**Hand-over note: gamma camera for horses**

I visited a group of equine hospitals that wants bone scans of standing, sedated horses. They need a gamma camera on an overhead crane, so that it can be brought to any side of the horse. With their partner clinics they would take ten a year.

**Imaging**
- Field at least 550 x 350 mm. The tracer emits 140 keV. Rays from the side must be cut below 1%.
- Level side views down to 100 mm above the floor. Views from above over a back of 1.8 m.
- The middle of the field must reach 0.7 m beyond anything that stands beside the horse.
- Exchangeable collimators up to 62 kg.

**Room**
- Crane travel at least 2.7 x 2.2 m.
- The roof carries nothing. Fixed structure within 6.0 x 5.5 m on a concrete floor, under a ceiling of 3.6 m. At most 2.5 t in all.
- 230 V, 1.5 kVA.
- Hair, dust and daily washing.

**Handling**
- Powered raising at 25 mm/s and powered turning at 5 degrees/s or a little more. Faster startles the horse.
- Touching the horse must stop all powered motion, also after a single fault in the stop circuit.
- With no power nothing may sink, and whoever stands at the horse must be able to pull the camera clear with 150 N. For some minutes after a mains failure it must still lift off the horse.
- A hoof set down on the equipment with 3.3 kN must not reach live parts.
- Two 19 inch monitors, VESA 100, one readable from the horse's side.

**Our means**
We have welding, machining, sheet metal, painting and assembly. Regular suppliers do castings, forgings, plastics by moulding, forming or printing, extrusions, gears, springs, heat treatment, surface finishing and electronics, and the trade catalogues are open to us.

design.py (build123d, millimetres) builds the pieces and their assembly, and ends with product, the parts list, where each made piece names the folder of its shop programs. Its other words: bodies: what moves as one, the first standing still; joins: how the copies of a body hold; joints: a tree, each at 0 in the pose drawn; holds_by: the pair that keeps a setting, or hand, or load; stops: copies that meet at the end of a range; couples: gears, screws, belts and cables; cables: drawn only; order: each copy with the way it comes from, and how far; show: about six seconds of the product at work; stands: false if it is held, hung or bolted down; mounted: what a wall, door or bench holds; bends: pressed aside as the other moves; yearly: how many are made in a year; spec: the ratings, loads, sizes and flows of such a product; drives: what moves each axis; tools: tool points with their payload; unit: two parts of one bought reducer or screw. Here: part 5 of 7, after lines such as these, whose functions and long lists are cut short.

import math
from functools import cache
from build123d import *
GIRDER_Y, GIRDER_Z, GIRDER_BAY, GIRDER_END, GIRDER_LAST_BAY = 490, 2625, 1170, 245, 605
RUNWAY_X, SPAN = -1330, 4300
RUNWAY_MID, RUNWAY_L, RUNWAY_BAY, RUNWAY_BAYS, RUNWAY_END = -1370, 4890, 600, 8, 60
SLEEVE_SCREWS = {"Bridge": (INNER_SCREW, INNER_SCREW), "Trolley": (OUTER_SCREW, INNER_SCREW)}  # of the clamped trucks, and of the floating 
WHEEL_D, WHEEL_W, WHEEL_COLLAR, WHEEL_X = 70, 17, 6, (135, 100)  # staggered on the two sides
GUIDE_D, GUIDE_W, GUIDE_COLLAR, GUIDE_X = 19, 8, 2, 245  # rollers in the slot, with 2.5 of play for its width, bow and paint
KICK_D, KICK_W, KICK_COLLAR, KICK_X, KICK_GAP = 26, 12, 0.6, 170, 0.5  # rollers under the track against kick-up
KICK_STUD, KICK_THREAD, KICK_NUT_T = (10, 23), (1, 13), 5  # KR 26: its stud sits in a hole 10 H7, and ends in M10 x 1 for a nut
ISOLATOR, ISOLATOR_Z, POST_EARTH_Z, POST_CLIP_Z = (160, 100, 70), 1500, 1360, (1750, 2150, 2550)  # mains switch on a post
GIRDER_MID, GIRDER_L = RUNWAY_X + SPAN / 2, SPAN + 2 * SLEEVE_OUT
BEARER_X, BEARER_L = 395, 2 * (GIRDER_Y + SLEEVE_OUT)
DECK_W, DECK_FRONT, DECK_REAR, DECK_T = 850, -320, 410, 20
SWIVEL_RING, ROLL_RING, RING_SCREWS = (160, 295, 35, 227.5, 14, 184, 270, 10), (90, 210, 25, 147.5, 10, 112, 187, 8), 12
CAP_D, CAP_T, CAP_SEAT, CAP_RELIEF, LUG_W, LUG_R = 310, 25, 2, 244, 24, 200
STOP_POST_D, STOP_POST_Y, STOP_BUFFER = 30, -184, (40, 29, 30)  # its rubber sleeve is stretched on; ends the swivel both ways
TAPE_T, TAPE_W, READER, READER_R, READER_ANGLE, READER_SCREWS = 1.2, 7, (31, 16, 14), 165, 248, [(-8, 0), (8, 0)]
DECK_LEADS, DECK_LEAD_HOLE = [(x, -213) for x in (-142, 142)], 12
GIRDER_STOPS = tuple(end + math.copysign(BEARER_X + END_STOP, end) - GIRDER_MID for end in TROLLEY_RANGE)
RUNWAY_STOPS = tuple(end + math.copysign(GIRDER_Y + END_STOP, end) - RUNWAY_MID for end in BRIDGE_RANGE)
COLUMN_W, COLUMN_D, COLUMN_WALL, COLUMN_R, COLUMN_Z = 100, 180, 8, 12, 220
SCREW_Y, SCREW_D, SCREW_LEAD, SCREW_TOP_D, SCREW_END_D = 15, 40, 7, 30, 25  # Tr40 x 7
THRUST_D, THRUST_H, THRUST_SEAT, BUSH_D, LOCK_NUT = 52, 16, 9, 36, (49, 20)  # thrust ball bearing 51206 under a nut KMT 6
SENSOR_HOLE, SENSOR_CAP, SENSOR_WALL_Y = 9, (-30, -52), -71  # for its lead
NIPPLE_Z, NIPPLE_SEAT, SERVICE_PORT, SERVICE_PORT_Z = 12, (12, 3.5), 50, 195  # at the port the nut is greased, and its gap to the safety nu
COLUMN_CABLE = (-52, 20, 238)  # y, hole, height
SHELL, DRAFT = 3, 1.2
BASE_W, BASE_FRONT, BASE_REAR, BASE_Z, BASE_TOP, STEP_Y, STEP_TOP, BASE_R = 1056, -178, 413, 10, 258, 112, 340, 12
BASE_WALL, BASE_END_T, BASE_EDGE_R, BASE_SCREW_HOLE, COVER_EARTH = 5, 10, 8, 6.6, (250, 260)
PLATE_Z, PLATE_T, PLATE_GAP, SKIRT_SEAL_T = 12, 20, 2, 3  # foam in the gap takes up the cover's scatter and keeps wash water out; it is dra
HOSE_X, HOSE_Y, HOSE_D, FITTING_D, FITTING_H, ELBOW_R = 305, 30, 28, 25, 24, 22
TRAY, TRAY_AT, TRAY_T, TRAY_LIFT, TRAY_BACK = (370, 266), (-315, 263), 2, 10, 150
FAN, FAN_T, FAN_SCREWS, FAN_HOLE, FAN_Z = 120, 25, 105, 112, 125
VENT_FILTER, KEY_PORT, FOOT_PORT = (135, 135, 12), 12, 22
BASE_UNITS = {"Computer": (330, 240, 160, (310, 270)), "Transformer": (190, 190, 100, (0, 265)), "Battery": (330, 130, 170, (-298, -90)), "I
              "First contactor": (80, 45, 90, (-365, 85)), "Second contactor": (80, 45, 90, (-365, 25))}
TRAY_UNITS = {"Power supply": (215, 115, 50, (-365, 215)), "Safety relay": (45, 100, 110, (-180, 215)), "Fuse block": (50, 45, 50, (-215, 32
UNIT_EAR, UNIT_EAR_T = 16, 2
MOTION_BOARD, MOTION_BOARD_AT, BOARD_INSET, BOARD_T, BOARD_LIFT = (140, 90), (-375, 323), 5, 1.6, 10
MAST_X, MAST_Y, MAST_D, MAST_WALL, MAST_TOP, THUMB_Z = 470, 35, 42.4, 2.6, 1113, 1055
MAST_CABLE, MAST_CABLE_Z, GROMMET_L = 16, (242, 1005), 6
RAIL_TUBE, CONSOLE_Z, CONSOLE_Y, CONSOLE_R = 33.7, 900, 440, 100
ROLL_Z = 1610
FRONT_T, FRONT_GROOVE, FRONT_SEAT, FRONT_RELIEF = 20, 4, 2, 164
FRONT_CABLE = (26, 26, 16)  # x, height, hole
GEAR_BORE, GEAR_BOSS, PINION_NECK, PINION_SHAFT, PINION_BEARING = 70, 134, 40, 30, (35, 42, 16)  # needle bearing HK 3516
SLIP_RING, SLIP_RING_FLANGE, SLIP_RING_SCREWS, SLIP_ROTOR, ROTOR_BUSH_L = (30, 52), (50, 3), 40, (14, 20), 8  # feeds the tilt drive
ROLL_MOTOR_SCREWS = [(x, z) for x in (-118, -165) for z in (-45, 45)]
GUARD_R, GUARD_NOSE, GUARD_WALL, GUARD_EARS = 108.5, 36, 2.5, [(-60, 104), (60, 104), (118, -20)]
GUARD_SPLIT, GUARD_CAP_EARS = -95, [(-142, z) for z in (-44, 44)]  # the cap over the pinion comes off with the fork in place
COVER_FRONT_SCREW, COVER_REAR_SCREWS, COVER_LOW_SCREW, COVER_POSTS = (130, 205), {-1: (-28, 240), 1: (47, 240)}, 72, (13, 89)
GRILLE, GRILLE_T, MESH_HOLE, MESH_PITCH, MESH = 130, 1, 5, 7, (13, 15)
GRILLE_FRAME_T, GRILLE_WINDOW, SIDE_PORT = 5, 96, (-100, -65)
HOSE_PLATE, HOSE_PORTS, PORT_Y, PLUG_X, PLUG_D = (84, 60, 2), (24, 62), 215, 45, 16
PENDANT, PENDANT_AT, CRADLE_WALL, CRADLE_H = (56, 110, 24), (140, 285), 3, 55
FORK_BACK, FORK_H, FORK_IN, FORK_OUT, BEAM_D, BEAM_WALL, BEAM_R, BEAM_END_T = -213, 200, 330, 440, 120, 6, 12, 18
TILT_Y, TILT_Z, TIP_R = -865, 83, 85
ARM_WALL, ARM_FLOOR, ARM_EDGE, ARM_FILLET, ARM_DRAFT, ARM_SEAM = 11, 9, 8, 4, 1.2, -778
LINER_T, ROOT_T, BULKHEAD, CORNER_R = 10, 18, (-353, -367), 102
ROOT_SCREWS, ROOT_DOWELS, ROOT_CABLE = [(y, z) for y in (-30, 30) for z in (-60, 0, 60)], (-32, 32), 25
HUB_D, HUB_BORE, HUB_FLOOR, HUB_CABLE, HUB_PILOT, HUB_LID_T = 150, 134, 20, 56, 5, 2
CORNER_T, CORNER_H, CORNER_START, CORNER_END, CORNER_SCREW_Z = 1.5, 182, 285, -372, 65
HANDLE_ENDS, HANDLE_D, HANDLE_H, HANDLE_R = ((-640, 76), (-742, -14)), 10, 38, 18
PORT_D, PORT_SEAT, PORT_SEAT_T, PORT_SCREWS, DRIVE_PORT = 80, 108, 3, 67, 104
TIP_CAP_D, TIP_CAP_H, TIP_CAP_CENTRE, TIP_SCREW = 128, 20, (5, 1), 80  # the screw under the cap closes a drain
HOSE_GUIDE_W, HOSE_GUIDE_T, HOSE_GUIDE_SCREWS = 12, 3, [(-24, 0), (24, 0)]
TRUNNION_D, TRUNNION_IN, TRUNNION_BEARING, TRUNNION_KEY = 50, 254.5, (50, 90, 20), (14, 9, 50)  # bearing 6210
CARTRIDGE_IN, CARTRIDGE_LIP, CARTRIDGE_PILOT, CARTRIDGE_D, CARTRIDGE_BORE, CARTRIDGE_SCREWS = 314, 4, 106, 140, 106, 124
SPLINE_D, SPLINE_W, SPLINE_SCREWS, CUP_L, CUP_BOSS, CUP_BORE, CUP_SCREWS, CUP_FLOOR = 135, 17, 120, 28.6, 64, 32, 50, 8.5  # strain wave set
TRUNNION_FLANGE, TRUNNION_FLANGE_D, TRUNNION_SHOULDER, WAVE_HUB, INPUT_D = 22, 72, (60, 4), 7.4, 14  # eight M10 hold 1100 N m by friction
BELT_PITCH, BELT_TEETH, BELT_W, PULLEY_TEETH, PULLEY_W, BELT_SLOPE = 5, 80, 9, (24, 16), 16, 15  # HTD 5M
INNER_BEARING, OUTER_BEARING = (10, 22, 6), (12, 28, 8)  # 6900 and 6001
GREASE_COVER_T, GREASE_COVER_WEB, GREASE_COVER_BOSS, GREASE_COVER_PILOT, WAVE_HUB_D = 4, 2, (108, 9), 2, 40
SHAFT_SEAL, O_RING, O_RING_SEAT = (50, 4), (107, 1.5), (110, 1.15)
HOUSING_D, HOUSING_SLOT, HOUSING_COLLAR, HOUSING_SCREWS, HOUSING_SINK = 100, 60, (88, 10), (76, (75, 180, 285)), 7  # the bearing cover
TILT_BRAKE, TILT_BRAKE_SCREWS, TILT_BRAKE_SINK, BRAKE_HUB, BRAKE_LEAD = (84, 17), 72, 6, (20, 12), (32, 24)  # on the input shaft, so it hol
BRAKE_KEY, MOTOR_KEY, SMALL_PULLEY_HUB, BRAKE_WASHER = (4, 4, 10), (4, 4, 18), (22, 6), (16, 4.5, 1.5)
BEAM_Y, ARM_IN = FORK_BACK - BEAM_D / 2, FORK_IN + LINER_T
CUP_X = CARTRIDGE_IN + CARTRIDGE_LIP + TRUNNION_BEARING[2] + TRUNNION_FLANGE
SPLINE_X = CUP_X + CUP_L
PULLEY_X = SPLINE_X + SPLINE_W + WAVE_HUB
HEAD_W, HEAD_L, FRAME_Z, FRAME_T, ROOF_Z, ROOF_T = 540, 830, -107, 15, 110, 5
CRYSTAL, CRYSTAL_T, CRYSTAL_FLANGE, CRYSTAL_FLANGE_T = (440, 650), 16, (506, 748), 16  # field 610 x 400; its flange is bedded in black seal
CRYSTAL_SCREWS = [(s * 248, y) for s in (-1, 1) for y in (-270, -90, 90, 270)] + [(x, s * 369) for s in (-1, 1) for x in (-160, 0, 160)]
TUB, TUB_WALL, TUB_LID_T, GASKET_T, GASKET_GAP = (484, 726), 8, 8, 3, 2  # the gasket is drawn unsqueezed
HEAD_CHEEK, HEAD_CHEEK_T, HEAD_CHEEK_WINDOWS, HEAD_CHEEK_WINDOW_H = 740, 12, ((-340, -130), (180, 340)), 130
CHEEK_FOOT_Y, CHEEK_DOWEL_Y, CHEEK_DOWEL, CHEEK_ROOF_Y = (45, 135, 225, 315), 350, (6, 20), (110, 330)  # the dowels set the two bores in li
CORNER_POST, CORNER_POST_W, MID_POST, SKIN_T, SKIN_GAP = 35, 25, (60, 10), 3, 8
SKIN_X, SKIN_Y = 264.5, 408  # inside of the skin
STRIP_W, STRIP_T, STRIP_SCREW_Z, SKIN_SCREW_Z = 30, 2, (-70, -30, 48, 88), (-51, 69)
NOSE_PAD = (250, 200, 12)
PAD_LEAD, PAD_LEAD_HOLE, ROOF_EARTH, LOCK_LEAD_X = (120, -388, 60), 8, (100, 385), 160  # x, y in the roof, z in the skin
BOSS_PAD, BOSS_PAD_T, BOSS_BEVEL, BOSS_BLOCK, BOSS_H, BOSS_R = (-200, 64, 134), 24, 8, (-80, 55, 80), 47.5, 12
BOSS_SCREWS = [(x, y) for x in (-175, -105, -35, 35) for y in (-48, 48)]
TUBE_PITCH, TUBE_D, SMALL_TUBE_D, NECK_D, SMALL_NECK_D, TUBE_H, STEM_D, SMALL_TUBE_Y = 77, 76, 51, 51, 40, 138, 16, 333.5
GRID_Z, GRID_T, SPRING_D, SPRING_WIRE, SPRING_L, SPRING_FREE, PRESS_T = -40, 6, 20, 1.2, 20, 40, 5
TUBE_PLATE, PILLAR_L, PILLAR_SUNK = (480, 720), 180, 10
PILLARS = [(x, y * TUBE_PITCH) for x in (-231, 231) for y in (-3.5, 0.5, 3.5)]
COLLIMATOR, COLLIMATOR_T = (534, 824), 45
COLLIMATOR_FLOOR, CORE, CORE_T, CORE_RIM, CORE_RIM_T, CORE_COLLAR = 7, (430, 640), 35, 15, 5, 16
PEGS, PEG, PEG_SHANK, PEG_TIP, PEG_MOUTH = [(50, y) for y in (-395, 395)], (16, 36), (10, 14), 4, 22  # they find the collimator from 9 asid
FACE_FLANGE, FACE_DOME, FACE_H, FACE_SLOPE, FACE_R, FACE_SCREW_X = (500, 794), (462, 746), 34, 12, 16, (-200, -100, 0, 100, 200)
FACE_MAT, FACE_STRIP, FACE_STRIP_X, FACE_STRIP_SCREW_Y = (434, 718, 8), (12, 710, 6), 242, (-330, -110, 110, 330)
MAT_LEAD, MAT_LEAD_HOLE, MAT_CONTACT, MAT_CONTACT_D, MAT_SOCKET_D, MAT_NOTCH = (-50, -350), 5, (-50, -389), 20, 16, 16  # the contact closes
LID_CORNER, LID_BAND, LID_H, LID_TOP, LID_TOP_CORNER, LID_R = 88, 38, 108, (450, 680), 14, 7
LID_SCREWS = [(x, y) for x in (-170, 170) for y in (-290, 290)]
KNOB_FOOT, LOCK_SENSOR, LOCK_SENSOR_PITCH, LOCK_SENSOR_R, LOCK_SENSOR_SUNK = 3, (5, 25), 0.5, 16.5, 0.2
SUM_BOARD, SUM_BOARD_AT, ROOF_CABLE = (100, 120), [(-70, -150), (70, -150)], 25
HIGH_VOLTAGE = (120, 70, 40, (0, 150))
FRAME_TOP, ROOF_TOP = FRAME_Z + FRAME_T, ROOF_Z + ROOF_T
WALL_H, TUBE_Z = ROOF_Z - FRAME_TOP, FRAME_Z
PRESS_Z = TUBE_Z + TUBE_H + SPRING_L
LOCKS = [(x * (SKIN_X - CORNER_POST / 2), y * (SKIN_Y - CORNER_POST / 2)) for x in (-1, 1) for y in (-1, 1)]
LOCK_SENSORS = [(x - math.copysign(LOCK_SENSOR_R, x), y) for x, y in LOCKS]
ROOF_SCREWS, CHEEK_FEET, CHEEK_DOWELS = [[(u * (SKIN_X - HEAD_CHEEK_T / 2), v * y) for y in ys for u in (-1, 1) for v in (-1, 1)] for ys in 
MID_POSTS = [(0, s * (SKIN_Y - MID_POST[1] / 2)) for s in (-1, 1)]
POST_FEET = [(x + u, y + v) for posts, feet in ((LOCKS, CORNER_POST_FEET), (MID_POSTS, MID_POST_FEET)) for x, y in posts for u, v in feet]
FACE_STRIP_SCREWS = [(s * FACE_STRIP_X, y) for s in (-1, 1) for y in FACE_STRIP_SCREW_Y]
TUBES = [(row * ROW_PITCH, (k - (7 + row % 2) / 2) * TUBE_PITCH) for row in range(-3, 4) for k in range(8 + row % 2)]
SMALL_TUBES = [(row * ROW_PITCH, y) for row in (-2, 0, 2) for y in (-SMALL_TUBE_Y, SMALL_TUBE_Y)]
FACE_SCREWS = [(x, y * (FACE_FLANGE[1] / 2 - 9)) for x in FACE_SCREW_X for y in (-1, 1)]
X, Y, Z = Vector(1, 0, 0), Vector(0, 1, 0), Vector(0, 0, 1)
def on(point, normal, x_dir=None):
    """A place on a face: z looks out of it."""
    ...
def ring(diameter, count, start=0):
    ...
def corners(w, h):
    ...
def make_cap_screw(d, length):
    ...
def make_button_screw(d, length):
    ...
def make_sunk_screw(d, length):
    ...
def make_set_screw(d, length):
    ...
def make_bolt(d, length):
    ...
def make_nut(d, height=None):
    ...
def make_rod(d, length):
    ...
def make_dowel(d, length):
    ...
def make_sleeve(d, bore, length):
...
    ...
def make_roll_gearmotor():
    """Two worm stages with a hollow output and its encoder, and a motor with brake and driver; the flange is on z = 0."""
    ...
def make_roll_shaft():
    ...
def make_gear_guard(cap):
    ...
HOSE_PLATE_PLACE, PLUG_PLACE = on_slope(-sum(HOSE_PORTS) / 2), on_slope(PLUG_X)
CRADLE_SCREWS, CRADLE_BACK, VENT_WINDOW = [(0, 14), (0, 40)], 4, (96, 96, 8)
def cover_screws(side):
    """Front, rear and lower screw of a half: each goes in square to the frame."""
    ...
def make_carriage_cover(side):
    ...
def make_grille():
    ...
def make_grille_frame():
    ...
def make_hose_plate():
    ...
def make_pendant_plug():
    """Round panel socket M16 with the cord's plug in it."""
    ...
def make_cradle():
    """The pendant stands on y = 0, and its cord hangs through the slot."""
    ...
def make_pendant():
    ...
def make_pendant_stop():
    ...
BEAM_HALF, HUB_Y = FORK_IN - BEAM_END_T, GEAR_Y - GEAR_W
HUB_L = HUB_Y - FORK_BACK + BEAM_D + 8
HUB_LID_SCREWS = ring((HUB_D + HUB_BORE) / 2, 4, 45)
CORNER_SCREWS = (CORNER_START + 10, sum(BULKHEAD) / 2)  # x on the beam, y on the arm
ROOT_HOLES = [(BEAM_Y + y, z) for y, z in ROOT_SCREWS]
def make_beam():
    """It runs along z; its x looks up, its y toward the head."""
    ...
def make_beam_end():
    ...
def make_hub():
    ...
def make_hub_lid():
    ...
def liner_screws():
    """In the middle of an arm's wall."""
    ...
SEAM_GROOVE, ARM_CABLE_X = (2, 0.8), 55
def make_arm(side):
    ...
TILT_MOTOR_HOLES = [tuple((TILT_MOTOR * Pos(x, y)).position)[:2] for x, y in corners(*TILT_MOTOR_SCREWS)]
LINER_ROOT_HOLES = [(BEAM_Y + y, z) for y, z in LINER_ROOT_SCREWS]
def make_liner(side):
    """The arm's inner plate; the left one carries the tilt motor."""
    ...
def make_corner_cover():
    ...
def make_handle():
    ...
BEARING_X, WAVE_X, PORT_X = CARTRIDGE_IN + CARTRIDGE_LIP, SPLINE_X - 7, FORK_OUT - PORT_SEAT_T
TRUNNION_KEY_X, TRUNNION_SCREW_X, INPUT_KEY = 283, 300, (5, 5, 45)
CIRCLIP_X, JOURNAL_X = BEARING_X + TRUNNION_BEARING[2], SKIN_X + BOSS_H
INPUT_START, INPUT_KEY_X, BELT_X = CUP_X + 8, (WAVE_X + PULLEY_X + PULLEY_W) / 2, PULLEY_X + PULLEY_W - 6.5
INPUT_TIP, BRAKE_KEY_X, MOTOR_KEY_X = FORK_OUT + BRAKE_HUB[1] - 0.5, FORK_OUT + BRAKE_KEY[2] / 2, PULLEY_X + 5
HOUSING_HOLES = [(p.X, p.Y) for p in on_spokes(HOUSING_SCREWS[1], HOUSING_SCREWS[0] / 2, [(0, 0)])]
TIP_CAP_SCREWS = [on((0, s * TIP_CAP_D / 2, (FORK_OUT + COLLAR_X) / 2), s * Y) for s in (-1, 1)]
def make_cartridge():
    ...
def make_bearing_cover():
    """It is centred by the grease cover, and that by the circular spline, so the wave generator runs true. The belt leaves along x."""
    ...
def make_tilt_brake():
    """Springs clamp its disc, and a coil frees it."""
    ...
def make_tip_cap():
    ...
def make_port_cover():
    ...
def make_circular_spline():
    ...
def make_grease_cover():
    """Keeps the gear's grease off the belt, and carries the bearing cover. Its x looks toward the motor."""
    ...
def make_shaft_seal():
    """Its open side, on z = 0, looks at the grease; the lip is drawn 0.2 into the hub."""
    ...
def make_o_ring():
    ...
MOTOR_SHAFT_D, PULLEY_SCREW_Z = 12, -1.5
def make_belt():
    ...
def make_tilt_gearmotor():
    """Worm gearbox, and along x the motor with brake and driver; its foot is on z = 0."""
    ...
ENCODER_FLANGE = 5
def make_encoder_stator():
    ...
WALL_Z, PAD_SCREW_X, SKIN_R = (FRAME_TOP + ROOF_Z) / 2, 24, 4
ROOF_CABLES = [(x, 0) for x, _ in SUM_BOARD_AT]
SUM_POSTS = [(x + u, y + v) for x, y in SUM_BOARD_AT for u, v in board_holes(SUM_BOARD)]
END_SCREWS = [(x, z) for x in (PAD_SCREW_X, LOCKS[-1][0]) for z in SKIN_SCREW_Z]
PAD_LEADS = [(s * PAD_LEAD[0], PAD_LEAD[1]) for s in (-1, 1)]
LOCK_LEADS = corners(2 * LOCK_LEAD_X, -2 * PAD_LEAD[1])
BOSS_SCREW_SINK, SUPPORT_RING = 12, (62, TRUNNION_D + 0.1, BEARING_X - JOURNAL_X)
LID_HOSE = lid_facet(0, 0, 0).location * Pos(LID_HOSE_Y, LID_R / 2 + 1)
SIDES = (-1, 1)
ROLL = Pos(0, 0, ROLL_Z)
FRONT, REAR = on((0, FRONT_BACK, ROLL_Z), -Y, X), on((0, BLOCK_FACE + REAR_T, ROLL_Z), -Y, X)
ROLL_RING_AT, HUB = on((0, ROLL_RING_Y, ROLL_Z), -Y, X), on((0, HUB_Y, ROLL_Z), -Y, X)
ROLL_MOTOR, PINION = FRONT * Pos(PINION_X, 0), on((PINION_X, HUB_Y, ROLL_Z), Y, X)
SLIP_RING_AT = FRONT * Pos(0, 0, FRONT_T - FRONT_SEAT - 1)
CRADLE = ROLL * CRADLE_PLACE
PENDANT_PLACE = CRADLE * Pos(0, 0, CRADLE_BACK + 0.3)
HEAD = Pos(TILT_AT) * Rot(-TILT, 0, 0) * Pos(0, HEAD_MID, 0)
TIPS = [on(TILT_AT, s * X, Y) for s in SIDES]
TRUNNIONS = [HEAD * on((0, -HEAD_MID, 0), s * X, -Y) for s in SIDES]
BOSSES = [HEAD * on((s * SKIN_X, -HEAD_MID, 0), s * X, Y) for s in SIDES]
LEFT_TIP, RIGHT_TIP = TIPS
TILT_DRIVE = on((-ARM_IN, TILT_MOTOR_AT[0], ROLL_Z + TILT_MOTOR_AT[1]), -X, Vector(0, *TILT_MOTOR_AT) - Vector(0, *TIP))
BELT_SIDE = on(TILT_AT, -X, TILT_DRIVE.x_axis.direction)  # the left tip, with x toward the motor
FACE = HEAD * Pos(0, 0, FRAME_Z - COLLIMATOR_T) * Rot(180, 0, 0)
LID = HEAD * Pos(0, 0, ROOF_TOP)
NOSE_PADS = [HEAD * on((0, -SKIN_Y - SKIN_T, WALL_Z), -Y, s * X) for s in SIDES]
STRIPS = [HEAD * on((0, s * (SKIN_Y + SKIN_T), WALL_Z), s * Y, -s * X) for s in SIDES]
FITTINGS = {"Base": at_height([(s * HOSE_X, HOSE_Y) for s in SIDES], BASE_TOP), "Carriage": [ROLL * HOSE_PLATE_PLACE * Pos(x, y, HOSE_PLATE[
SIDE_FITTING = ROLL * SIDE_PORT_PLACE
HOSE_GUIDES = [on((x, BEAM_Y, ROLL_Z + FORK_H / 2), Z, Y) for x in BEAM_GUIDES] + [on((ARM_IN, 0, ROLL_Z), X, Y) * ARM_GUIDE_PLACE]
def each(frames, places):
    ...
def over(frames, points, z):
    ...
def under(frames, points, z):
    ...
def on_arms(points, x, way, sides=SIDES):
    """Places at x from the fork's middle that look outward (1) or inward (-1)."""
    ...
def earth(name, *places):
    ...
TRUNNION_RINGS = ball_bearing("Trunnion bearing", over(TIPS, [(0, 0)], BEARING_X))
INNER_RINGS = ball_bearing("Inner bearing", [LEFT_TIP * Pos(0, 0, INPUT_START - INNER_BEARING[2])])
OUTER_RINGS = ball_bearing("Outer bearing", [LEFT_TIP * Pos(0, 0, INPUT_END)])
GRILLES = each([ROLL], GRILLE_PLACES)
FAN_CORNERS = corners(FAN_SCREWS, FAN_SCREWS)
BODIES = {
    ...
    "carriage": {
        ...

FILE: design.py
        "Rear block screw": under([REAR], REAR_BLOCK_SCREWS, 8.5),
        "Cheek screw": under([REAR], CHEEK_SCREWS, 0),
        "Roll outer ring": [ROLL_RING_AT],
        "Roll ring screw": over([ROLL_RING_AT], ring(ROLL_RING[6], RING_SCREWS), ROLL_RING[2] - 8.5),
        "Roll gearmotor": [ROLL_MOTOR],
        "Roll gearmotor screw": over([FRONT], ROLL_MOTOR_SCREWS, FRONT_T - 8.5),
        "Pinion bearing cup": [ROLL_MOTOR * Pos(0, 0, 1)],
        "Slip ring": [SLIP_RING_AT],
        "Slip ring screw": over([SLIP_RING_AT], SLIP_RING_HOLES, SLIP_RING_FLANGE[1]),
        "Front grommet": [FRONT * Pos(*FRONT_CABLE[:2], FRONT_GROOVE + 0.5)],
        "Gear guard": [FRONT * Pos(0, 0, FRONT_T)], "Pinion cap": [FRONT * Pos(0, 0, FRONT_T)],
        "Guard screw": over([FRONT], GUARD_EARS + GUARD_CAP_EARS, FRONT_T + 4),
        "Front cover post": over([FRONT], FRONT_POSTS, FRONT_T),
        "Rear cover post": under([REAR], COVER_REAR_SCREWS.values(), 0),
        "Left cover": [ROLL], "Right cover": [ROLL],
        "Cover screw": each([ROLL], cover_screws(-1) + cover_screws(1)),
        "Grille": GRILLES,
        "Grille frame": over(GRILLES, [(0, 0)], GRILLE_T),
        "Grille screw": over(GRILLES[:1], FAN_CORNERS, GRILLE_T + GRILLE_FRAME_T),
        "Grille nut": under(GRILLES[:1], FAN_CORNERS, -SHELL),
        "Carriage fan": under(GRILLES[1:], [(0, 0)], -SHELL),
        "Carriage fan screw": over(GRILLES[1:], FAN_CORNERS, GRILLE_T + GRILLE_FRAME_T),
        "Carriage fan nut": under(GRILLES[1:], FAN_CORNERS, -SHELL - FAN_T),
        "Hose plate": [ROLL * HOSE_PLATE_PLACE],
        "Carriage fitting": FITTINGS["Carriage"],
        "Carriage fitting nut": under(FITTINGS["Carriage"], [(0, 0)], -SHELL - HOSE_PLATE[2]),
        "Side fitting": [SIDE_FITTING],
        "Side fitting nut": under([SIDE_FITTING], [(0, 0)], -SHELL),
        "Pendant plug": [ROLL * PLUG_PLACE],
        "Pendant plug nut": under([ROLL * PLUG_PLACE], [(0, 0)], -SHELL),
        "Cradle": [CRADLE],
        "Cradle screw": over([CRADLE], CRADLE_SCREWS, CRADLE_BACK),
        "Cradle nut": under([CRADLE], CRADLE_SCREWS, -SHELL),
        "Pendant": [PENDANT_PLACE],
        "Pendant stop": [PENDANT_PLACE * Pos(0, 20, PENDANT[2])],
    },
    "roll pinion": {
        "Roll gearmotor shaft": [ROLL_MOTOR],
        "Pinion bearing needles": [ROLL_MOTOR * Pos(0, 0, 1)],
        "Pinion key": [PINION * on((PINION_SHAFT / 2 - 4, 0, PINION_KEY_Z), X, Z)],
        "Roll pinion": [PINION],
        "Pinion washer": [PINION * Pos(0, 0, PINION_FLANGE + ROLL_MOTOR_L)],
        "Pinion screw": [PINION * Pos(0, 0, PINION_FLANGE + ROLL_MOTOR_L + PINION_WASHER[2])],
    },
    "fork": {
        "Roll inner ring": [ROLL_RING_AT],
        "Roll wheel": [on((0, HUB_Y, ROLL_Z), Y, X)],
        "Beam": [on((-BEAM_HALF, BEAM_Y, ROLL_Z), X, Z)],
        "Beam end": [on((s * BEAM_HALF, BEAM_Y, ROLL_Z), s * X, Y) for s in SIDES],
        "Hub": [HUB],
        "Hub screw": over([HUB], ring(ROLL_RING[5], RING_SCREWS), HUB_FLOOR),
        "Slip ring rotor": [SLIP_RING_AT],
        "Rotor bush": [HUB * Pos(0, 0, HUB_FLOOR - ROTOR_BUSH_L - 2)],
        "Hub grommet": [on((s * (HUB_BORE / 2 + 0.5), BEAM_Y, ROLL_Z), s * X) for s in SIDES],
        "Hub lid": [HUB * Pos(0, 0, HUB_L)],
        "Hub lid screw": over([HUB], HUB_LID_SCREWS, HUB_L + HUB_LID_T),
        "Hose guide": HOSE_GUIDES,
        "Hose guide screw": over(HOSE_GUIDES, HOSE_GUIDE_SCREWS, HOSE_GUIDE_T),
        "Root dowel": on_arms([(BEAM_Y, z) for z in ROOT_DOWELS], FORK_IN - 12, 1),
        "Left liner": [on((-ARM_IN, 0, ROLL_Z), X, Y)], "Right liner": [on((FORK_IN, 0, ROLL_Z), X, Y)],
        "Left arm": [on((-ARM_IN, 0, ROLL_Z), X, Y)], "Right arm": [on((ARM_IN, 0, ROLL_Z), X, Y)],
        "Liner screw": on_arms(liner_screws(), FORK_IN, -1),
        "Liner root screw": on_arms(LINER_ROOT_HOLES, ARM_IN, 1, [-1]),
        "Arm grommet": [on((s * (ARM_IN + ARM_CABLE_X), BULKHEAD[0] - 1.5, ROLL_Z), -Y) for s in SIDES],
        "Root screw": on_arms(ROOT_HOLES, ARM_IN + ROOT_T, 1),
        "Corner cover": [on((s * CORNER_SCREWS[0], FORK_BACK + CORNER_T, ROLL_Z), -Y, s * X) for s in SIDES],
        "Corner screw": [on((s * CORNER_SCREWS[0], FORK_BACK + CORNER_T, ROLL_Z + z * CORNER_SCREW_Z), Y) for s in SIDES for z in SIDES]
        + on_arms([(CORNER_SCREWS[1], z * CORNER_SCREW_Z) for z in SIDES], FORK_OUT + CORNER_T, 1),
        "Handle": [on(Vector(s * FORK_OUT, 0, ROLL_Z) + (Vector(0, *HANDLE_ENDS[0]) + Vector(0, *HANDLE_ENDS[1])) / 2, s * X, Vector(0, *HANDLE_ENDS[0]) - Vector(0, *HANDLE_ENDS[1])) for s in SIDES],
        "Handle screw": on_arms(HANDLE_ENDS, FORK_OUT - ARM_FLOOR, -1),
        "Cartridge": TIPS,
        "Cartridge screw": under(TIPS, ring(CARTRIDGE_SCREWS, 8), FORK_IN),
        **TRUNNION_RINGS[0], **OUTER_RINGS[0],
        "Circlip": over(TIPS, [(0, 0)], CIRCLIP_X),
        "Circular spline": [LEFT_TIP * Pos(0, 0, SPLINE_X)],
        "Grease cover": [BELT_SIDE * Pos(0, 0, SPLINE_X + SPLINE_W)],
        "Shaft seal": [LEFT_TIP * Pos(0, 0, SPLINE_X + SPLINE_W + GREASE_COVER_WEB)],
        "Spline O-ring": [LEFT_TIP * Pos(0, 0, SPLINE_X + SPLINE_W / 2 + s * (SPLINE_W + O_RING_SEAT[1]) / 2) for s in SIDES],
        "Spline screw": over([LEFT_TIP], ring(SPLINE_SCREWS, 12), SPLINE_X + SPLINE_W + GREASE_COVER_T),
        "Tilt gearmotor": [TILT_DRIVE],
        "Tilt gearmotor screw": on_arms(TILT_MOTOR_HOLES, FORK_IN, -1, [-1]),
        "Belt": [BELT_SIDE * Pos(0, 0, BELT_X)],
        "Bearing cover": [BELT_SIDE],
        "Bearing cover screw": over([BELT_SIDE], HOUSING_HOLES, FORK_OUT - HOUSING_SINK),
        "Tilt brake": [BELT_SIDE * Pos(0, 0, FORK_OUT)],
        "Tilt brake screw": over([BELT_SIDE], ring(TILT_BRAKE_SCREWS, 3), FORK_OUT + TILT_BRAKE[1] - TILT_BRAKE_SINK),
        "Port cover": [RIGHT_TIP * Pos(0, 0, PORT_X)],
        "Port screw": over([RIGHT_TIP], corners(PORT_SCREWS, PORT_SCREWS), FORK_OUT),
        "Tip cap": [LEFT_TIP],
        "Tip cap screw": over(each([LEFT_TIP], TIP_CAP_SCREWS), [(0, 0)], (HOUSING_D - TIP_CAP_D) / 2 - 0.05 + 12),
        "Drain screw": on_arms([(TILT_Y, TILT_Z - TIP_SCREW)], FORK_OUT, 1, [-1]),
        "Encoder stator": [RIGHT_TIP * Pos(0, 0, SPLINE_X)],
        "Encoder screw": over([RIGHT_TIP], ring(SPLINE_SCREWS, 4), SPLINE_X + ENCODER_FLANGE),
    },
    "wave generator": {
        "Input shaft": [LEFT_TIP],
        "Input key": [LEFT_TIP * on((INPUT_D / 2 - 3, 0, INPUT_KEY_X), X, Z)],
        "Wave generator": [LEFT_TIP * Pos(0, 0, WAVE_X)],
        "Large pulley": [LEFT_TIP * Pos(0, 0, PULLEY_X)],
        "Brake key": [LEFT_TIP * on((OUTER_BEARING[0] / 2 - 2.5, 0, BRAKE_KEY_X), X, Z)],
        "Tilt brake disc": [LEFT_TIP * Pos(0, 0, FORK_OUT)],
        "Brake washer": [LEFT_TIP * Pos(0, 0, FORK_OUT + BRAKE_HUB[1])],
        "Brake hub screw": [LEFT_TIP * Pos(0, 0, FORK_OUT + BRAKE_HUB[1] + BRAKE_WASHER[2])],
        "Pulley spacer": [LEFT_TIP * Pos(0, 0, PULLEY_X + PULLEY_W)],
        **INNER_RINGS[1], **OUTER_RINGS[1],
    },
    "tilt motor": {
        "Tilt gearmotor shaft": [TILT_DRIVE],
        "Small pulley": [TILT_DRIVE * Pos(0, 0, PULLEY_X - ARM_IN)],
        "Small pulley key": [TILT_DRIVE * on((MOTOR_SHAFT_D / 2 - 2.5, 0, MOTOR_KEY_X - ARM_IN), X, Z)],
        "Small pulley screw": [TILT_DRIVE * on((0, MOTOR_SHAFT_D / 2 + 5, PULLEY_X + PULLEY_SCREW_Z - ARM_IN), Y)],
    },
    "head": {
        "Trunnion": TRUNNIONS,
        "Trunnion key": each(TRUNNIONS, [on((0, s * (TRUNNION_D / 2 - 5.5), TRUNNION_KEY_X), s * Y, Z) for s in SIDES]),
        "Support ring": over(TRUNNIONS, [(0, 0)], JOURNAL_X),
        "Trunnion screw": each(TRUNNIONS, [on((BOSS_SCREW_SINK - BOSS_BLOCK[1], 0, TRUNNION_SCREW_X), -X)]),
        **TRUNNION_RINGS[1], **INNER_RINGS[0],
        "Flexspline": [TRUNNIONS[0] * Pos(0, 0, CUP_X)],
        "Flexspline screw": over(TRUNNIONS[:1], ring(CUP_SCREWS, 8), CUP_X + CUP_FLOOR),
        "Encoder rotor": [TRUNNIONS[1] * Pos(0, 0, CUP_X)],
        "Rotor screw": over(TRUNNIONS[1:], ring(CUP_SCREWS, 4), CUP_X + CUP_FLOOR),
        "Head frame": [HEAD * Pos(0, 0, FRAME_Z)],
        "Cheek dowel": over([HEAD], CHEEK_DOWELS, FRAME_TOP - CHEEK_DOWEL[1] / 2),
        "Head cheek": [HEAD * on((x, 0, 0), X, Y) for x in (-SKIN_X, SKIN_X - HEAD_CHEEK_T)],
        "Head cheek screw": under([HEAD], CHEEK_FEET, FRAME_Z + 6.5),
        "Corner post": [HEAD * Pos(x, y, FRAME_TOP) * Rot(0, 0, 180 * (y < 0)) for x, y in LOCKS],
        "Mid post": over([HEAD], MID_POSTS, FRAME_TOP),
        "Head post screw": under([HEAD], POST_FEET, FRAME_Z + 5.5),
        "Peg": under([HEAD], PEGS[:1], FRAME_Z), "Relieved peg": under([HEAD], PEGS[1:], FRAME_Z),
        "Mat socket": over([HEAD], [MAT_CONTACT], FRAME_Z),
        "Side boss": BOSSES,
        "Boss screw": under(BOSSES, BOSS_SCREWS, -HEAD_CHEEK_T),
        "Left skin": [HEAD * on((-SKIN_X - SKIN_T, 0, 0), X, Y)], "Right skin": [HEAD * on((SKIN_X + SKIN_T, 0, 0), -X, -Y)],

        "Skin screw": [HEAD * on((s * x, SKIN_Y + SKIN_T, z), Y) for s in SIDES for x, z in END_SCREWS],
        "Seam strip": STRIPS,
        "Strip screw": over(STRIPS, [(0, z - WALL_Z) for z in STRIP_SCREW_Z], STRIP_T),
        "Nose pad": NOSE_PADS,
        "Nose pad screw": over(NOSE_PADS, [(x, z - WALL_Z) for x, z in END_SCREWS], NOSE_PAD[2] - 4.5),
        "Shield skirt": [HEAD * Pos(0, 0, FRAME_Z)],
        "Crystal": [HEAD * Pos(0, 0, FRAME_Z)],
        "Crystal screw": under([HEAD], CRYSTAL_SCREWS, FRAME_Z - CRYSTAL_FLANGE_T),
        "Shield tub": [HEAD * Pos(0, 0, FRAME_TOP)],
        "Shield gasket": [HEAD * Pos(0, 0, ROOF_Z - TUB_LID_T - GASKET_T)],
        "Shield lid": [HEAD * Pos(0, 0, ROOF_Z - TUB_LID_T)],
        "Photomultiplier": over([HEAD], TUBES, TUBE_Z),
        "Small photomultiplier": over([HEAD], SMALL_TUBES, TUBE_Z),
        "Tube spring": over([HEAD], TUBES + SMALL_TUBES, TUBE_Z + TUBE_H),
        "Pillar": over([HEAD], PILLARS, TUBE_Z - PILLAR_SUNK + PILLAR_L),
        "Lower spacer": over([HEAD], PILLARS, TUBE_Z),
        "Tube grid": [HEAD * Pos(0, 0, GRID_Z)],
        "Upper spacer": over([HEAD], PILLARS, GRID_Z + GRID_T),
        "Pressure plate": [HEAD * Pos(0, 0, PRESS_Z)],
        "Pillar nut": over([HEAD], PILLARS, PRESS_Z + PRESS_T),
        "Roof": [HEAD * Pos(0, 0, ROOF_Z)],
        "Roof screw": over([LID], ROOF_SCREWS, 0),
        "Loom grommet": over([LID], ROOF_CABLES, -ROOF_T - TUB_LID_T),
        "Shield hood": over([LID], ROOF_CABLES, 0),
        "Roof grommet": over([LID], PAD_LEADS + LOCK_LEADS + [MAT_CONTACT], 1 - ROOF_T),
        "Lock sensor": over([LID], LOCK_SENSORS, -LOCK_SENSOR_SUNK),
        "Skin grommet": [HEAD * on((x, -SKIN_Y, PAD_LEAD[2]), -Y) for x, _ in PAD_LEADS],
        **earth("Roof", LID * Pos(*ROOF_EARTH) * Rot(0, 0, -90)),
        "Summing board post": over([LID], SUM_POSTS, 0),
        "Summing board": over([LID], SUM_BOARD_AT, BOARD_LIFT),
        "Summing board screw": over([LID], SUM_POSTS, BOARD_LIFT + BOARD_T),
        "High voltage module": over([LID], [HIGH_VOLTAGE[3]], 0),
        "Module screw": over([LID], unit_screws([HIGH_VOLTAGE]), UNIT_EAR_T),
        "Lid post": over([LID], LID_SCREWS, 0),
        "Lid": [LID],
        "Lid screw": over([LID], LID_SCREWS, LID_H),
        "Lid fitting": [LID * LID_HOSE],
        "Lid fitting nut": under([LID * LID_HOSE], [(0, 0)], -SHELL),
        "Collimator frame": [HEAD * Pos(0, 0, FRAME_Z - COLLIMATOR_T)],
        "Collimator core": [HEAD * Pos(0, 0, FRAME_Z - COLLIMATOR_T + COLLIMATOR_FLOOR)],
        "Mat contact": over([HEAD], [MAT_CONTACT], FRAME_Z - COLLIMATOR_T + COLLIMATOR_FLOOR),
        "Face pad": [FACE],
        "Face screw": over([FACE], FACE_SCREWS, SHELL),
        "Face mat": [FACE * Pos(0, 0, FACE_H)],
        "Face strip": over([FACE], [(s * FACE_STRIP_X, 0) for s in SIDES], SHELL),
        "Face strip screw": over([FACE], FACE_STRIP_SCREWS, SHELL + FACE_STRIP[2]),
        "Lock rod": over([LID], LOCKS, 25),
        "Lock knob": over([LID], LOCKS, 0),
    },
}
PLACES = {name: [place for pieces in BODIES.values() for place in pieces.get(name, [])] for body in BODIES.values() for name in body}

# Screws of M8 and more are of class 10.9; all go in with thread locker.
EARTHED = ("Post", "Girder", "Deck", "Base", "Roof")
STANDARD = {name: size for size, names in {
    "ISO4762 M4x16": ["Nose pad screw", "Tilt brake screw"],
    "ISO4762 M4x30": ["Base fan screw", "Reader screw"],
    "ISO4762 M5x12": ["Box screw"],
    "ISO4762 M5x20": ["Head post screw"],
    "ISO4762 M5x25": ["Bearing cover screw", "Crystal screw"],
    "ISO4762 M6x16": ["Encoder screw", "Bridge brake screw", "Trolley brake screw"],
    "ISO4762 M6x20": ["Nut screw", "Head cheek screw"],
    "ISO4762 M6x35": ["Spline screw"],
    "ISO4762 M8x16": ["Tie screw", "Front block screw", "Rail plug screw", "Leg plug screw"],
    "ISO4762 M8x22": ["Rail screw", "Rear block screw"],
    "ISO4762 M8x25": ["Roll gearmotor screw", "Lift gearmotor screw", "Front cheek screw"],
    "ISO4762 M8x30": ["Roll ring screw", "Leg screw"],
    "ISO4762 M8x35": ["Cheek screw", "Swivel brake screw"],
    "ISO4762 M8x60": ["Hub screw"],
    "ISO4762 M8x160": ["Tongue screw"],
    "ISO4762 M10x20": ["Stand screw", "Flexspline screw", "Rotor screw"],
    "ISO4762 M10x25": ["Pinion screw"],
    "ISO4762 M10x35": ["Trunnion screw"],
    "ISO4762 M10x45": ["Swivel screw"],
    "ISO4762 M10x50": ["Deck screw", "Tongue head screw"],
    "ISO4762 M12x30": ["Foot screw"],
    "ISO4762 M12x45": ["Root screw"],
    "ISO7380 M3x8": ["Motion board screw", "Summing board screw"],
    "ISO7380 M4x6": ["Module screw", "Tray unit screw", *[f"{where} earth screw" for where in EARTHED]],
    "ISO7380 M4x8": ["Isolator screw", "Unit screw", "Tray screw", "Terminal box screw", "Corner screw", "Port screw", "Hub lid screw", "Drain screw"],
    "ISO7380 M4x10": ["Monitor screw", "Skin screw", "Lid screw", "Face screw", "Slip ring screw", "Brake hub screw", "Holder foot screw"],
    "ISO7380 M4x12": ["Hoop screw", "Guard screw", "Strip screw", "Trackball screw"],
    "ISO7380 M4x16": ["Grille screw"],
    "ISO7380 M4x40": ["Carriage fan screw"],
    "ISO7380 M5x8": ["Post clip screw", "Deck clip screw"],
    "ISO7380 M5x10": ["Tread screw"],
    "ISO7380 M5x12": ["Cover screw", "Hose guide screw"],
    "ISO7380 M5x20": ["Skirt screw", "Liner screw", "Handle screw", "Tilt gearmotor screw"],
    "ISO7380 M6x20": ["Cartridge screw"],
    "ISO7380 M8x16": ["Platform screw"],
    "ISO10642 M4x12": ["Cradle screw"],
    "ISO10642 M4x16": ["Face strip screw"],
    "ISO10642 M6x16": ["Roof screw"],
    "ISO10642 M6x35": ["Tread post screw"],
    "ISO10642 M8x25": ["Boss screw"],
    "ISO10642 M8x35": ["Pedestal screw"],
    "ISO10642 M10x25": ["Liner root screw"],
    "ISO4026 M4x5": ["Small pulley screw"],
    "ISO4026 M4x12": ["Tip cap screw"],
    "ISO4026 M6x8": ["Mast screw"],
    "ISO4017 M10x20": ["Bridge clamp screw", "Trolley clamp screw"],
    "ISO4017 M10x55": ["Deck bolt"],
    "ISO4017 M12x90": ["Runway stop bolt", "Girder stop bolt"],
    "ISO4017 M16x45": ["Header bolt"],
    "ISO4032 M4": ["Grille nut", "Carriage fan nut", "Cradle nut"],
    "ISO4032 M6": ["Pillar nut"],
    "ISO4032 M12": ["Runway stop nut", "Girder stop nut"],
    "ISO4032 M16": ["Anchor nut", "Header nut", "Upper hanger nut", "Lower hanger nut"],
    "ROD M6x180": ["Pillar"],
    "ROD M12x270": ["Lock rod"],
    "ROD M16x40": ["Anchor"],  # each goes on 125 into the floor, where it is bonded
    "ROD M16x270": ["Hanger rod"],
    "ISO2338 6x20": ["Cheek dowel"],
    "ISO2338 8x36": ["Root dowel"],
    "CLINCH M4": ["Clinch nut"],
    "STANDOFF M3x12": ["Motion board post"],
}.items() for name in names}
SHAPES = {"ISO4762": make_cap_screw, "ISO7380": make_button_screw, "ISO10642": make_sunk_screw, "ISO4026": make_set_screw, "ISO4017": make_bolt, "ISO4032": make_nut, "ROD": make_rod, "ISO2338": make_dowel,
          "CLINCH": make_clinch_nut, "STANDOFF": make_clinch_post}
LEG_SPACER_L, LID_POST_L = CONSOLE_Y - RAIL_TUBE / 2 - BASE_REAR + PLATE_INSET, LID_H - SHELL
# Rubber sleeves in the holes that cables pass: hole, bore, length
GROMMETS = {"Column grommet": (COLUMN_CABLE[1], 12, COLUMN_WALL + 2), "Mast grommet": (MAST_CABLE, 13, GROMMET_L), "Front grommet": (FRONT_CABLE[2], 10, 12), "Arm grommet": (ROOT_CABLE, 8, 11),
            "Deck grommet": (DECK_LEAD_HOLE, 7, DECK_T), "Sensor grommet": (SENSOR_HOLE, 4.5, COLUMN_WALL), "Hub grommet": (ROOT_CABLE, 14, GROMMET_L), "Rotor bush": (HUB_CABLE, SLIP_ROTOR[0] - 0.4, ROTOR_BUSH_L),
            "Roof grommet": (PAD_LEAD_HOLE, 4, SKIN_T), "Skin grommet": (PAD_LEAD_HOLE, 4, SKIN_T)}
WHEEL_SIZE, GUIDE_SIZE, KICK_SIZE = (12, WHEEL_COLLAR, WHEEL_W), (6, GUIDE_COLLAR, GUIDE_W), (KICK_STUD[0], KICK_COLLAR, KICK_W)
GIRDER_CLAMPS, BEARER_CLAMPS = [tuple(s * (half + out) for s, out in zip(SIDES, SLEEVE_SCREWS[axis])) for axis, half in (("Bridge", SPAN / 2), ("Trolley", GIRDER_Y))]


def copies(name, piece):
    return [place * piece for place in PLACES[name]]


def standard(name):
    kind, size = STANDARD[name].split()
    return copies(name, SHAPES[kind](*map(int, size.lstrip("M").split("x"))))


if __name__ == "__main__":
    assembly = Compound(children=[
        *copies("Post foot", make_post_foot()),  # Post foot
        *copies("Post", make_post()),  # Post
        *copies("Post gusset", make_post_gusset()),  # Post gusset
        *copies("Post cap", make_joint_plate()),  # Post cap
        *standard("Anchor"),  # Anchor
        *standard("Anchor nut"),  # Anchor nut
        *copies("Header", make_header()),  # Header
        *copies("Header pad", make_joint_plate()),  # Header pad
        *standard("Header bolt"),  # Header bolt
        *standard("Header nut"),  # Header nut
        *copies("Left runway", make_track(RUNWAY_L, RUNWAY_STOPS)),  # Left runway
        *copies("Right runway", make_track(RUNWAY_L, RUNWAY_STOPS)),  # Right runway
        *copies("Runway upright", make_upright()),  # Runway upright
        *copies("Runway chord", make_runway_chord()),  # Runway chord
        *copies("Lower hanger plate", make_joint_plate()),  # Lower hanger plate
        *copies("Upper hanger plate", make_joint_plate()),  # Upper hanger plate
        *standard("Hanger rod"),  # Hanger rod
        *standard("Upper hanger nut"),  # Upper hanger nut
        *standard("Lower hanger nut"),  # Lower hanger nut
        *copies("Runway buffer", make_buffer()),  # Runway buffer
        *copies("Runway stop block", make_stop_block()),  # Runway stop block
        *standard("Runway stop bolt"),  # Runway stop bolt
        *standard("Runway stop nut"),  # Runway stop nut
        *copies("Isolator", make_unit(ISOLATOR)),  # Isolator
        *standard("Isolator screw"),  # Isolator screw
        *copies("Post earth lug", make_earth_lug()),  # Post earth lug
        *standard("Post earth screw"),  # Post earth screw
        *copies("Post clip", make_p_clip()),  # Post clip
        *standard("Post clip screw"),  # Post clip screw
        *copies("Feed clamp", make_glider(fixed=True)),  # Feed clamp
        *copies("Feed glider", make_glider()),  # Feed glider
        *copies("Near girder", make_track(GIRDER_L, GIRDER_STOPS, GIRDER_CLAMPS)),  # Near girder
        *copies("Far girder", make_track(GIRDER_L, GIRDER_STOPS, GIRDER_CLAMPS)),  # Far girder
        *copies("Girder upright", make_upright()),  # Girder upright
        *copies("Girder chord", make_girder_chord()),  # Girder chord
        *copies("Sign", make_sign()),  # Sign
        *copies("Girder buffer", make_buffer()),  # Girder buffer
        *copies("Girder stop block", make_stop_block()),  # Girder stop block
        *standard("Girder stop bolt"),  # Girder stop bolt
        *standard("Girder stop nut"),  # Girder stop nut
        *copies("Bridge truck plate", make_truck_plate()),  # Bridge truck plate
        *copies("Bridge truck sleeve", make_truck_sleeve()),  # Bridge truck sleeve
        *copies("Bridge truck flange", make_truck_flange()),  # Bridge truck flange
        *copies("Bridge striker", make_striker()),  # Bridge striker
        *standard("Bridge clamp screw"),  # Bridge clamp screw
        *copies("Bridge weld nut", make_weld_nut()),  # Bridge weld nut
        *copies("Bridge wheel stud", make_roller_stud(*WHEEL_SIZE)),  # Bridge wheel stud
        *copies("Bridge wheel", make_roller_tyre(*WHEEL_SIZE, WHEEL_D)),  # Bridge wheel
        *copies("Bridge guide stud", make_roller_stud(*GUIDE_SIZE)),  # Bridge guide stud
        *copies("Bridge guide roller", make_roller_tyre(*GUIDE_SIZE, GUIDE_D)),  # Bridge guide roller
        *copies("Bridge kick stud", make_roller_stud(*KICK_SIZE)),  # Bridge kick stud
        *copies("Bridge kick roller", make_roller_tyre(*KICK_SIZE, KICK_D)),  # Bridge kick roller
        *copies("Kick nut", make_nut(KICK_STUD[0], KICK_NUT_T)),  # Kick nut
        *copies("Truck tie", make_truck_tie()),  # Truck tie
        *standard("Tie screw"),  # Tie screw
        *copies("Bridge brake angle", make_brake_angle()),  # Bridge brake angle
        *copies("Bridge brake", make_brake_magnet()),  # Bridge brake
        *standard("Bridge brake screw"),  # Bridge brake screw
        *copies("Range sensor", make_range_sensor()),  # Range sensor
        *copies("Terminal box", make_tap_box()),  # Terminal box
        *standard("Terminal box screw"),  # Terminal box screw
        *copies("Girder earth lug", make_earth_lug()),  # Girder earth lug
        *standard("Girder earth screw"),  # Girder earth screw
        *copies("Glider", make_glider()),  # Glider
        *copies("Trolley truck plate", make_truck_plate()),  # Trolley truck plate
        *copies("Trolley truck sleeve", make_truck_sleeve()),  # Trolley truck sleeve
        *copies("Trolley truck flange", make_truck_flange()),  # Trolley truck flange
        *copies("Trolley striker", make_striker()),  # Trolley striker
        *standard("Trolley clamp screw"),  # Trolley clamp screw
        *copies("Trolley weld nut", make_weld_nut()),  # Trolley weld nut
        *copies("Trolley wheel stud", make_roller_stud(*WHEEL_SIZE)),  # Trolley wheel stud
        *copies("Trolley wheel", make_roller_tyre(*WHEEL_SIZE, WHEEL_D)),  # Trolley wheel
        *copies("Trolley guide stud", make_roller_stud(*GUIDE_SIZE)),  # Trolley guide stud
        *copies("Trolley guide roller", make_roller_tyre(*GUIDE_SIZE, GUIDE_D)),  # Trolley guide roller
        *copies("Trolley kick stud", make_roller_stud(*KICK_SIZE)),  # Trolley kick stud
        *copies("Trolley kick roller", make_roller_tyre(*KICK_SIZE, KICK_D)),  # Trolley kick roller
        *copies("Bearer", make_track(BEARER_L, clamps=BEARER_CLAMPS)),  # Bearer
        *copies("Deck", make_deck()),  # Deck
        *copies("Front rib", make_front_rib()),  # Front rib
        *copies("Rear rib", make_rear_rib()),  # Rear rib
        *copies("Stop post", make_stop_post()),  # Stop post
        *copies("Stop buffer", make_sleeve(*STOP_BUFFER)),  # Stop buffer
        *copies("Swivel brake", make_swivel_brake()),  # Swivel brake
        *standard("Swivel brake screw"),  # Swivel brake screw
        *copies("Swivel reader", make_swivel_reader()),  # Swivel reader
        *standard("Reader screw"),  # Reader screw
        *copies("Deck grommet", make_sleeve(*GROMMETS["Deck grommet"])),  # Deck grommet
        *standard("Deck bolt"),  # Deck bolt
        *copies("Swivel inner ring", make_roller_ring(SWIVEL_RING, True)),  # Swivel inner ring
        *copies("Swivel spacer", make_swivel_spacer()),  # Swivel spacer
        *standard("Deck screw"),  # Deck screw
        *copies("Box stand", make_box_stand()),  # Box stand
        *standard("Stand screw"),  # Stand screw
        *copies("Junction box", make_junction_box()),  # Junction box
        *standard("Box screw"),  # Box screw
        *copies("Trolley brake angle", make_brake_angle()),  # Trolley brake angle
        *copies("Trolley brake", make_brake_magnet()),  # Trolley brake
        *standard("Trolley brake screw"),  # Trolley brake screw
        *copies("Deck earth lug", make_earth_lug()),  # Deck earth lug
        *standard("Deck earth screw"),  # Deck earth screw
        *copies("Deck clip", make_p_clip()),  # Deck clip
        *standard("Deck clip screw"),  # Deck clip screw
        *copies("Column", make_column()),  # Column
        *copies("Cable duct", make_cable_duct()),  # Cable duct
        *copies("Front pad", make_front_pad()),  # Front pad
        *copies("Rear pad", make_rear_pad()),  # Rear pad
        *copies("Column cap", make_column_cap()),  # Column cap
        *copies("Column foot", make_column_foot()),  # Column foot
        *copies("Screw bush", make_sleeve(BUSH_D + 0.04, SCREW_TOP_D + 0.06, CAP_T - THRUST_SEAT - 1)),  # Screw bush
        *copies("Load ring", make_load_ring()),  # Load ring
        *copies("Thrust housing washer", make_thrust_washer(False)),  # Thrust housing washer
        *copies("Swivel outer ring", make_roller_ring(SWIVEL_RING, False)),  # Swivel outer ring
        *copies("Swivel tape", make_sleeve(SWIVEL_RING[1] + 2 * TAPE_T, SWIVEL_RING[1] + 0.04, TAPE_W)),  # Swivel tape
        *standard("Swivel screw"),  # Swivel screw
        *copies("Rail", make_rail()),  # Rail
        *standard("Rail screw"),  # Rail screw
        *copies("Slot seal", make_slot_seal()),  # Slot seal
        *copies("Cap fitting", make_hose_fitting()),  # Cap fitting
        *copies("Column grommet", make_sleeve(*GROMMETS["Column grommet"])),  # Column grommet
        *copies("Sensor grommet", make_sleeve(*GROMMETS["Sensor grommet"])),  # Sensor grommet
        *copies("Service plug", make_plug(SERVICE_PORT, COLUMN_WALL)),  # Service plug
        *copies("Base plate", make_base_plate()),  # Base plate
        *copies("Pedestal leg", make_pedestal_leg()),  # Pedestal leg
        *standard("Pedestal screw"),  # Pedestal screw
        *copies("Pedestal top", make_pedestal_top()),  # Pedestal top
        *copies("Mast socket", make_mast_socket()),  # Mast socket
        *standard("Foot screw"),  # Foot screw
        *copies("Lift gearmotor", make_lift_gearmotor()),  # Lift gearmotor
        *standard("Lift gearmotor screw"),  # Lift gearmotor screw
        *copies("Computer", make_unit(BASE_UNITS["Computer"])),  # Computer
        *copies("Transformer", make_unit(BASE_UNITS["Transformer"], round_body=True)),  # Transformer
        *copies("Battery", make_unit(BASE_UNITS["Battery"])),  # Battery
        *copies("Inverter", make_unit(BASE_UNITS["Inverter"])),  # Inverter
        *copies("First contactor", make_unit(BASE_UNITS["First contactor"])),  # First contactor
        *copies("Second contactor", make_unit(BASE_UNITS["Second contactor"])),  # Second contactor
        *standard("Unit screw"),  # Unit screw
        *copies("Base earth lug", make_earth_lug()),  # Base earth lug
        *standard("Base earth screw"),  # Base earth screw
        *copies("Tray post", make_standoff(4, TRAY_LIFT)),  # Tray post
        *copies("Tray", make_tray()),  # Tray
        *standard("Clinch nut"),  # Clinch nut
        *standard("Tray screw"),  # Tray screw
        *copies("Power supply", make_unit(TRAY_UNITS["Power supply"])),  # Power supply
        *copies("Safety relay", make_unit(TRAY_UNITS["Safety relay"])),  # Safety relay
        *copies("Fuse block", make_unit(TRAY_UNITS["Fuse block"])),  # Fuse block
        *standard("Tray unit screw"),  # Tray unit screw
        *standard("Motion board post"),  # Motion board post
        *copies("Motion board", make_motion_board()),  # Motion board
        *standard("Motion board screw"),  # Motion board screw
        *copies("Base fan", make_fan()),  # Base fan
        *standard("Base fan screw"),  # Base fan screw
        *copies("Base cover", make_base_cover()),  # Base cover
        *copies("Left base end", make_base_end(-1)),  # Left base end
        *copies("Right base end", make_base_end(1)),  # Right base end
        *copies("Skirt seal", make_skirt_seal()),  # Skirt seal
        *standard("Skirt screw"),  # Skirt screw
        *copies("Rocker switch", make_rocker_switch()),  # Rocker switch
        *copies("Hoop", make_hoop()),  # Hoop
        *standard("Hoop screw"),  # Hoop screw
        *copies("Base fitting", make_hose_fitting()),  # Base fitting
        *copies("Base fitting nut", make_panel_nut(FITTING_D)),  # Base fitting nut
        *copies("Tread plate", make_tread_plate()),  # Tread plate
        *copies("Tread post", make_tread_post()),  # Tread post
        *standard("Tread post screw"),  # Tread post screw
        *standard("Tread screw"),  # Tread screw
        *copies("Vent filter", make_vent_filter()),  # Vent filter
        *copies("Key plug", make_plug(FOOT_PORT, PLATE_T / 2)),  # Key plug
        *copies("Cover plug", make_plug(KEY_PORT, BASE_WALL)),  # Cover plug
        *copies("Stop button", make_stop_button()),  # Stop button
        *copies("Stop button nut", make_panel_nut(22)),  # Stop button nut
        *copies("Mast", make_mast()),  # Mast
        *copies("Mast collar", make_mast_collar()),  # Mast collar
        *standard("Mast screw"),  # Mast screw
        *copies("Mast grommet", make_sleeve(*GROMMETS["Mast grommet"])),  # Mast grommet
        *copies("Console rail", make_console_rail()),  # Console rail
        *copies("Rail plug", make_saddle_plug(MAST_D)),  # Rail plug
        *standard("Rail plug screw"),  # Rail plug screw
        *copies("Console leg", make_console_leg()),  # Console leg
        *copies("Leg plug", make_saddle_plug(RAIL_TUBE)),  # Leg plug
        *copies("Leg spacer", make_sleeve(16, 8.4, LEG_SPACER_L)),  # Leg spacer
        *standard("Leg screw"),  # Leg screw
        *copies("Ball plate", make_ball_plate()),  # Ball plate
        *standard("Leg plug screw"),  # Leg plug screw
        *copies("Trackball", make_trackball()),  # Trackball
        *standard("Trackball screw"),  # Trackball screw
        *copies("Shelf", make_shelf()),  # Shelf
        *copies("Key tray", make_key_tray()),  # Key tray
        *copies("Keyboard", make_keyboard()),  # Keyboard
        *copies("Spigot", make_spigot()),  # Spigot
        *copies("Platform", make_platform()),  # Platform
        *standard("Platform screw"),  # Platform screw
        *copies("Thumb screw", make_thumb_screw()),  # Thumb screw
        *copies("Holder foot", make_holder_foot()),  # Holder foot
        *standard("Holder foot screw"),  # Holder foot screw
        *copies("Holder cap", make_holder_cap()),  # Holder cap
        *copies("Monitor holder", make_monitor_holder()),  # Monitor holder
        *copies("Monitor", make_monitor()),  # Monitor
        *copies("Screen", make_screen()),  # Screen
        *standard("Monitor screw"),  # Monitor screw
        *copies("Lift screw", make_lift_screw()),  # Lift screw
        *copies("Lift key", make_key(*LIFT_KEY)),  # Lift key
        *copies("Lift gearmotor sleeve", make_lift_sleeve()),  # Lift gearmotor sleeve
        *copies("Thrust shaft washer", make_thrust_washer(True)),  # Thrust shaft washer
        *copies("Lock nut", make_lock_nut()),  # Lock nut
        *copies("Rail block", make_rail_block()),  # Rail block
        *copies("Lift nut", make_lift_nut()),  # Lift nut
        *copies("Safety nut", make_safety_nut()),  # Safety nut
        *copies("Nut housing", make_nut_housing()),  # Nut housing
        *standard("Nut screw"),  # Nut screw
        *copies("Grease nipple", make_grease_nipple()),  # Grease nipple
        *copies("Tongue", make_tongue()),  # Tongue
        *standard("Tongue screw"),  # Tongue screw
        *standard("Tongue head screw"),  # Tongue head screw
        *copies("Front plate", make_front_plate()),  # Front plate
        *copies("Carriage cheek", make_carriage_cheek()),  # Carriage cheek
        *standard("Front block screw"),  # Front block screw
        *standard("Front cheek screw"),  # Front cheek screw
        *copies("Cheek shim", make_cheek_shim()),  # Cheek shim
        *copies("Rear plate", make_rear_plate()),  # Rear plate
        *standard("Rear block screw"),  # Rear block screw
        *standard("Cheek screw"),  # Cheek screw
        *copies("Roll outer ring", make_roller_ring(ROLL_RING, False)),  # Roll outer ring
        *standard("Roll ring screw"),  # Roll ring screw
        *copies("Roll gearmotor", make_roll_gearmotor()),  # Roll gearmotor
        *standard("Roll gearmotor screw"),  # Roll gearmotor screw
        *copies("Pinion bearing cup", make_ball_ring(PINION_BEARING, False)),  # Pinion bearing cup
        *copies("Slip ring", make_slip_ring()),  # Slip ring
        *standard("Slip ring screw"),  # Slip ring screw
        *copies("Front grommet", make_sleeve(*GROMMETS["Front grommet"])),  # Front grommet
        *copies("Gear guard", make_gear_guard(cap=False)),  # Gear guard
        *copies("Pinion cap", make_gear_guard(cap=True)),  # Pinion cap
        *standard("Guard screw"),  # Guard screw
        *copies("Front cover post", make_standoff(5, COVER_POSTS[0])),  # Front cover post
        *copies("Rear cover post", make_standoff(5, COVER_POSTS[1])),  # Rear cover post
        *copies("Left cover", make_carriage_cover(-1)),  # Left cover
        *copies("Right cover", make_carriage_cover(1)),  # Right cover
        *standard("Cover screw"),  # Cover screw
        *copies("Grille", make_grille()),  # Grille
        *copies("Grille frame", make_grille_frame()),  # Grille frame
        *standard("Grille screw"),  # Grille screw
        *standard("Grille nut"),  # Grille nut
        *copies("Carriage fan", make_fan()),  # Carriage fan
        *standard("Carriage fan screw"),  # Carriage fan screw
        *standard("Carriage fan nut"),  # Carriage fan nut
        *copies("Hose plate", make_hose_plate()),  # Hose plate
        *copies("Carriage fitting", make_hose_fitting()),  # Carriage fitting
        *copies("Carriage fitting nut", make_panel_nut(FITTING_D)),  # Carriage fitting nut
        *copies("Side fitting", make_hose_elbow()),  # Side fitting
        *copies("Side fitting nut", make_panel_nut(FITTING_D)),  # Side fitting nut
        *copies("Pendant plug", make_pendant_plug()),  # Pendant plug
        *copies("Pendant plug nut", make_panel_nut(PLUG_D)),  # Pendant plug nut
        *copies("Cradle", make_cradle()),  # Cradle
        *standard("Cradle screw"),  # Cradle screw
        *standard("Cradle nut"),  # Cradle nut
        *copies("Pendant", make_pendant()),  # Pendant
        *copies("Pendant stop", make_pendant_stop()),  # Pendant stop
        *copies("Roll gearmotor shaft", make_roll_shaft()),  # Roll gearmotor shaft

        *copies("Pinion key", make_key(*PINION_KEY)),  # Pinion key
        *copies("Roll pinion", make_roll_pinion()),  # Roll pinion
        *copies("Pinion bearing needles", make_ball_ring(PINION_BEARING, True)),  # Pinion bearing needles
        *copies("Pinion washer", make_sleeve(*PINION_WASHER)),  # Pinion washer
        *standard("Pinion screw"),  # Pinion screw
        *copies("Roll inner ring", make_roller_ring(ROLL_RING, True)),  # Roll inner ring
        *copies("Roll wheel", make_roll_wheel()),  # Roll wheel
        *copies("Beam", make_beam()),  # Beam
        *copies("Beam end", make_beam_end()),  # Beam end
        *copies("Hub", make_hub()),  # Hub
        *standard("Hub screw"),  # Hub screw
        *copies("Slip ring rotor", make_slip_rotor()),  # Slip ring rotor
        *copies("Rotor bush", make_sleeve(*GROMMETS["Rotor bush"])),  # Rotor bush
        *copies("Hub grommet", make_sleeve(*GROMMETS["Hub grommet"])),  # Hub grommet
        *copies("Hub lid", make_hub_lid()),  # Hub lid
        *standard("Hub lid screw"),  # Hub lid screw
        *copies("Hose guide", make_hose_guide()),  # Hose guide
        *standard("Hose guide screw"),  # Hose guide screw
        *standard("Root dowel"),  # Root dowel
        *copies("Left liner", make_liner(-1)),  # Left liner
        *copies("Right liner", make_liner(1)),  # Right liner
        *copies("Left arm", make_arm(-1)),  # Left arm
        *copies("Right arm", make_arm(1)),  # Right arm
        *standard("Liner screw"),  # Liner screw
        *standard("Liner root screw"),  # Liner root screw
        *copies("Arm grommet", make_sleeve(*GROMMETS["Arm grommet"])),  # Arm grommet
        *standard("Root screw"),  # Root screw
        *copies("Corner cover", make_corner_cover()),  # Corner cover
        *standard("Corner screw"),  # Corner screw
        *copies("Handle", make_handle()),  # Handle
        *standard("Handle screw"),  # Handle screw
        *copies("Cartridge", make_cartridge()),  # Cartridge
        *standard("Cartridge screw"),  # Cartridge screw
        *copies("Trunnion bearing outer ring", make_ball_ring(TRUNNION_BEARING, False)),  # Trunnion bearing outer ring
        *copies("Outer bearing outer ring", make_ball_ring(OUTER_BEARING, False)),  # Outer bearing outer ring
        *copies("Circlip", make_circlip()),  # Circlip
        *copies("Circular spline", make_circular_spline()),  # Circular spline
        *copies("Grease cover", make_grease_cover()),  # Grease cover
        *copies("Shaft seal", make_shaft_seal()),  # Shaft seal
        *copies("Spline O-ring", make_o_ring()),  # Spline O-ring
        *standard("Spline screw"),  # Spline screw
        *copies("Tilt gearmotor", make_tilt_gearmotor()),  # Tilt gearmotor
        *standard("Tilt gearmotor screw"),  # Tilt gearmotor screw
        *copies("Belt", make_belt()),  # Belt
        *copies("Bearing cover", make_bearing_cover()),  # Bearing cover
        *standard("Bearing cover screw"),  # Bearing cover screw
        *copies("Tilt brake", make_tilt_brake()),  # Tilt brake
        *standard("Tilt brake screw"),  # Tilt brake screw
        *copies("Port cover", make_port_cover()),  # Port cover
        *standard("Port screw"),  # Port screw
        *copies("Tip cap", make_tip_cap()),  # Tip cap
        *standard("Tip cap screw"),  # Tip cap screw
        *standard("Drain screw"),  # Drain screw
        *copies("Encoder stator", make_encoder_stator()),  # Encoder stator
        *standard("Encoder screw"),  # Encoder screw
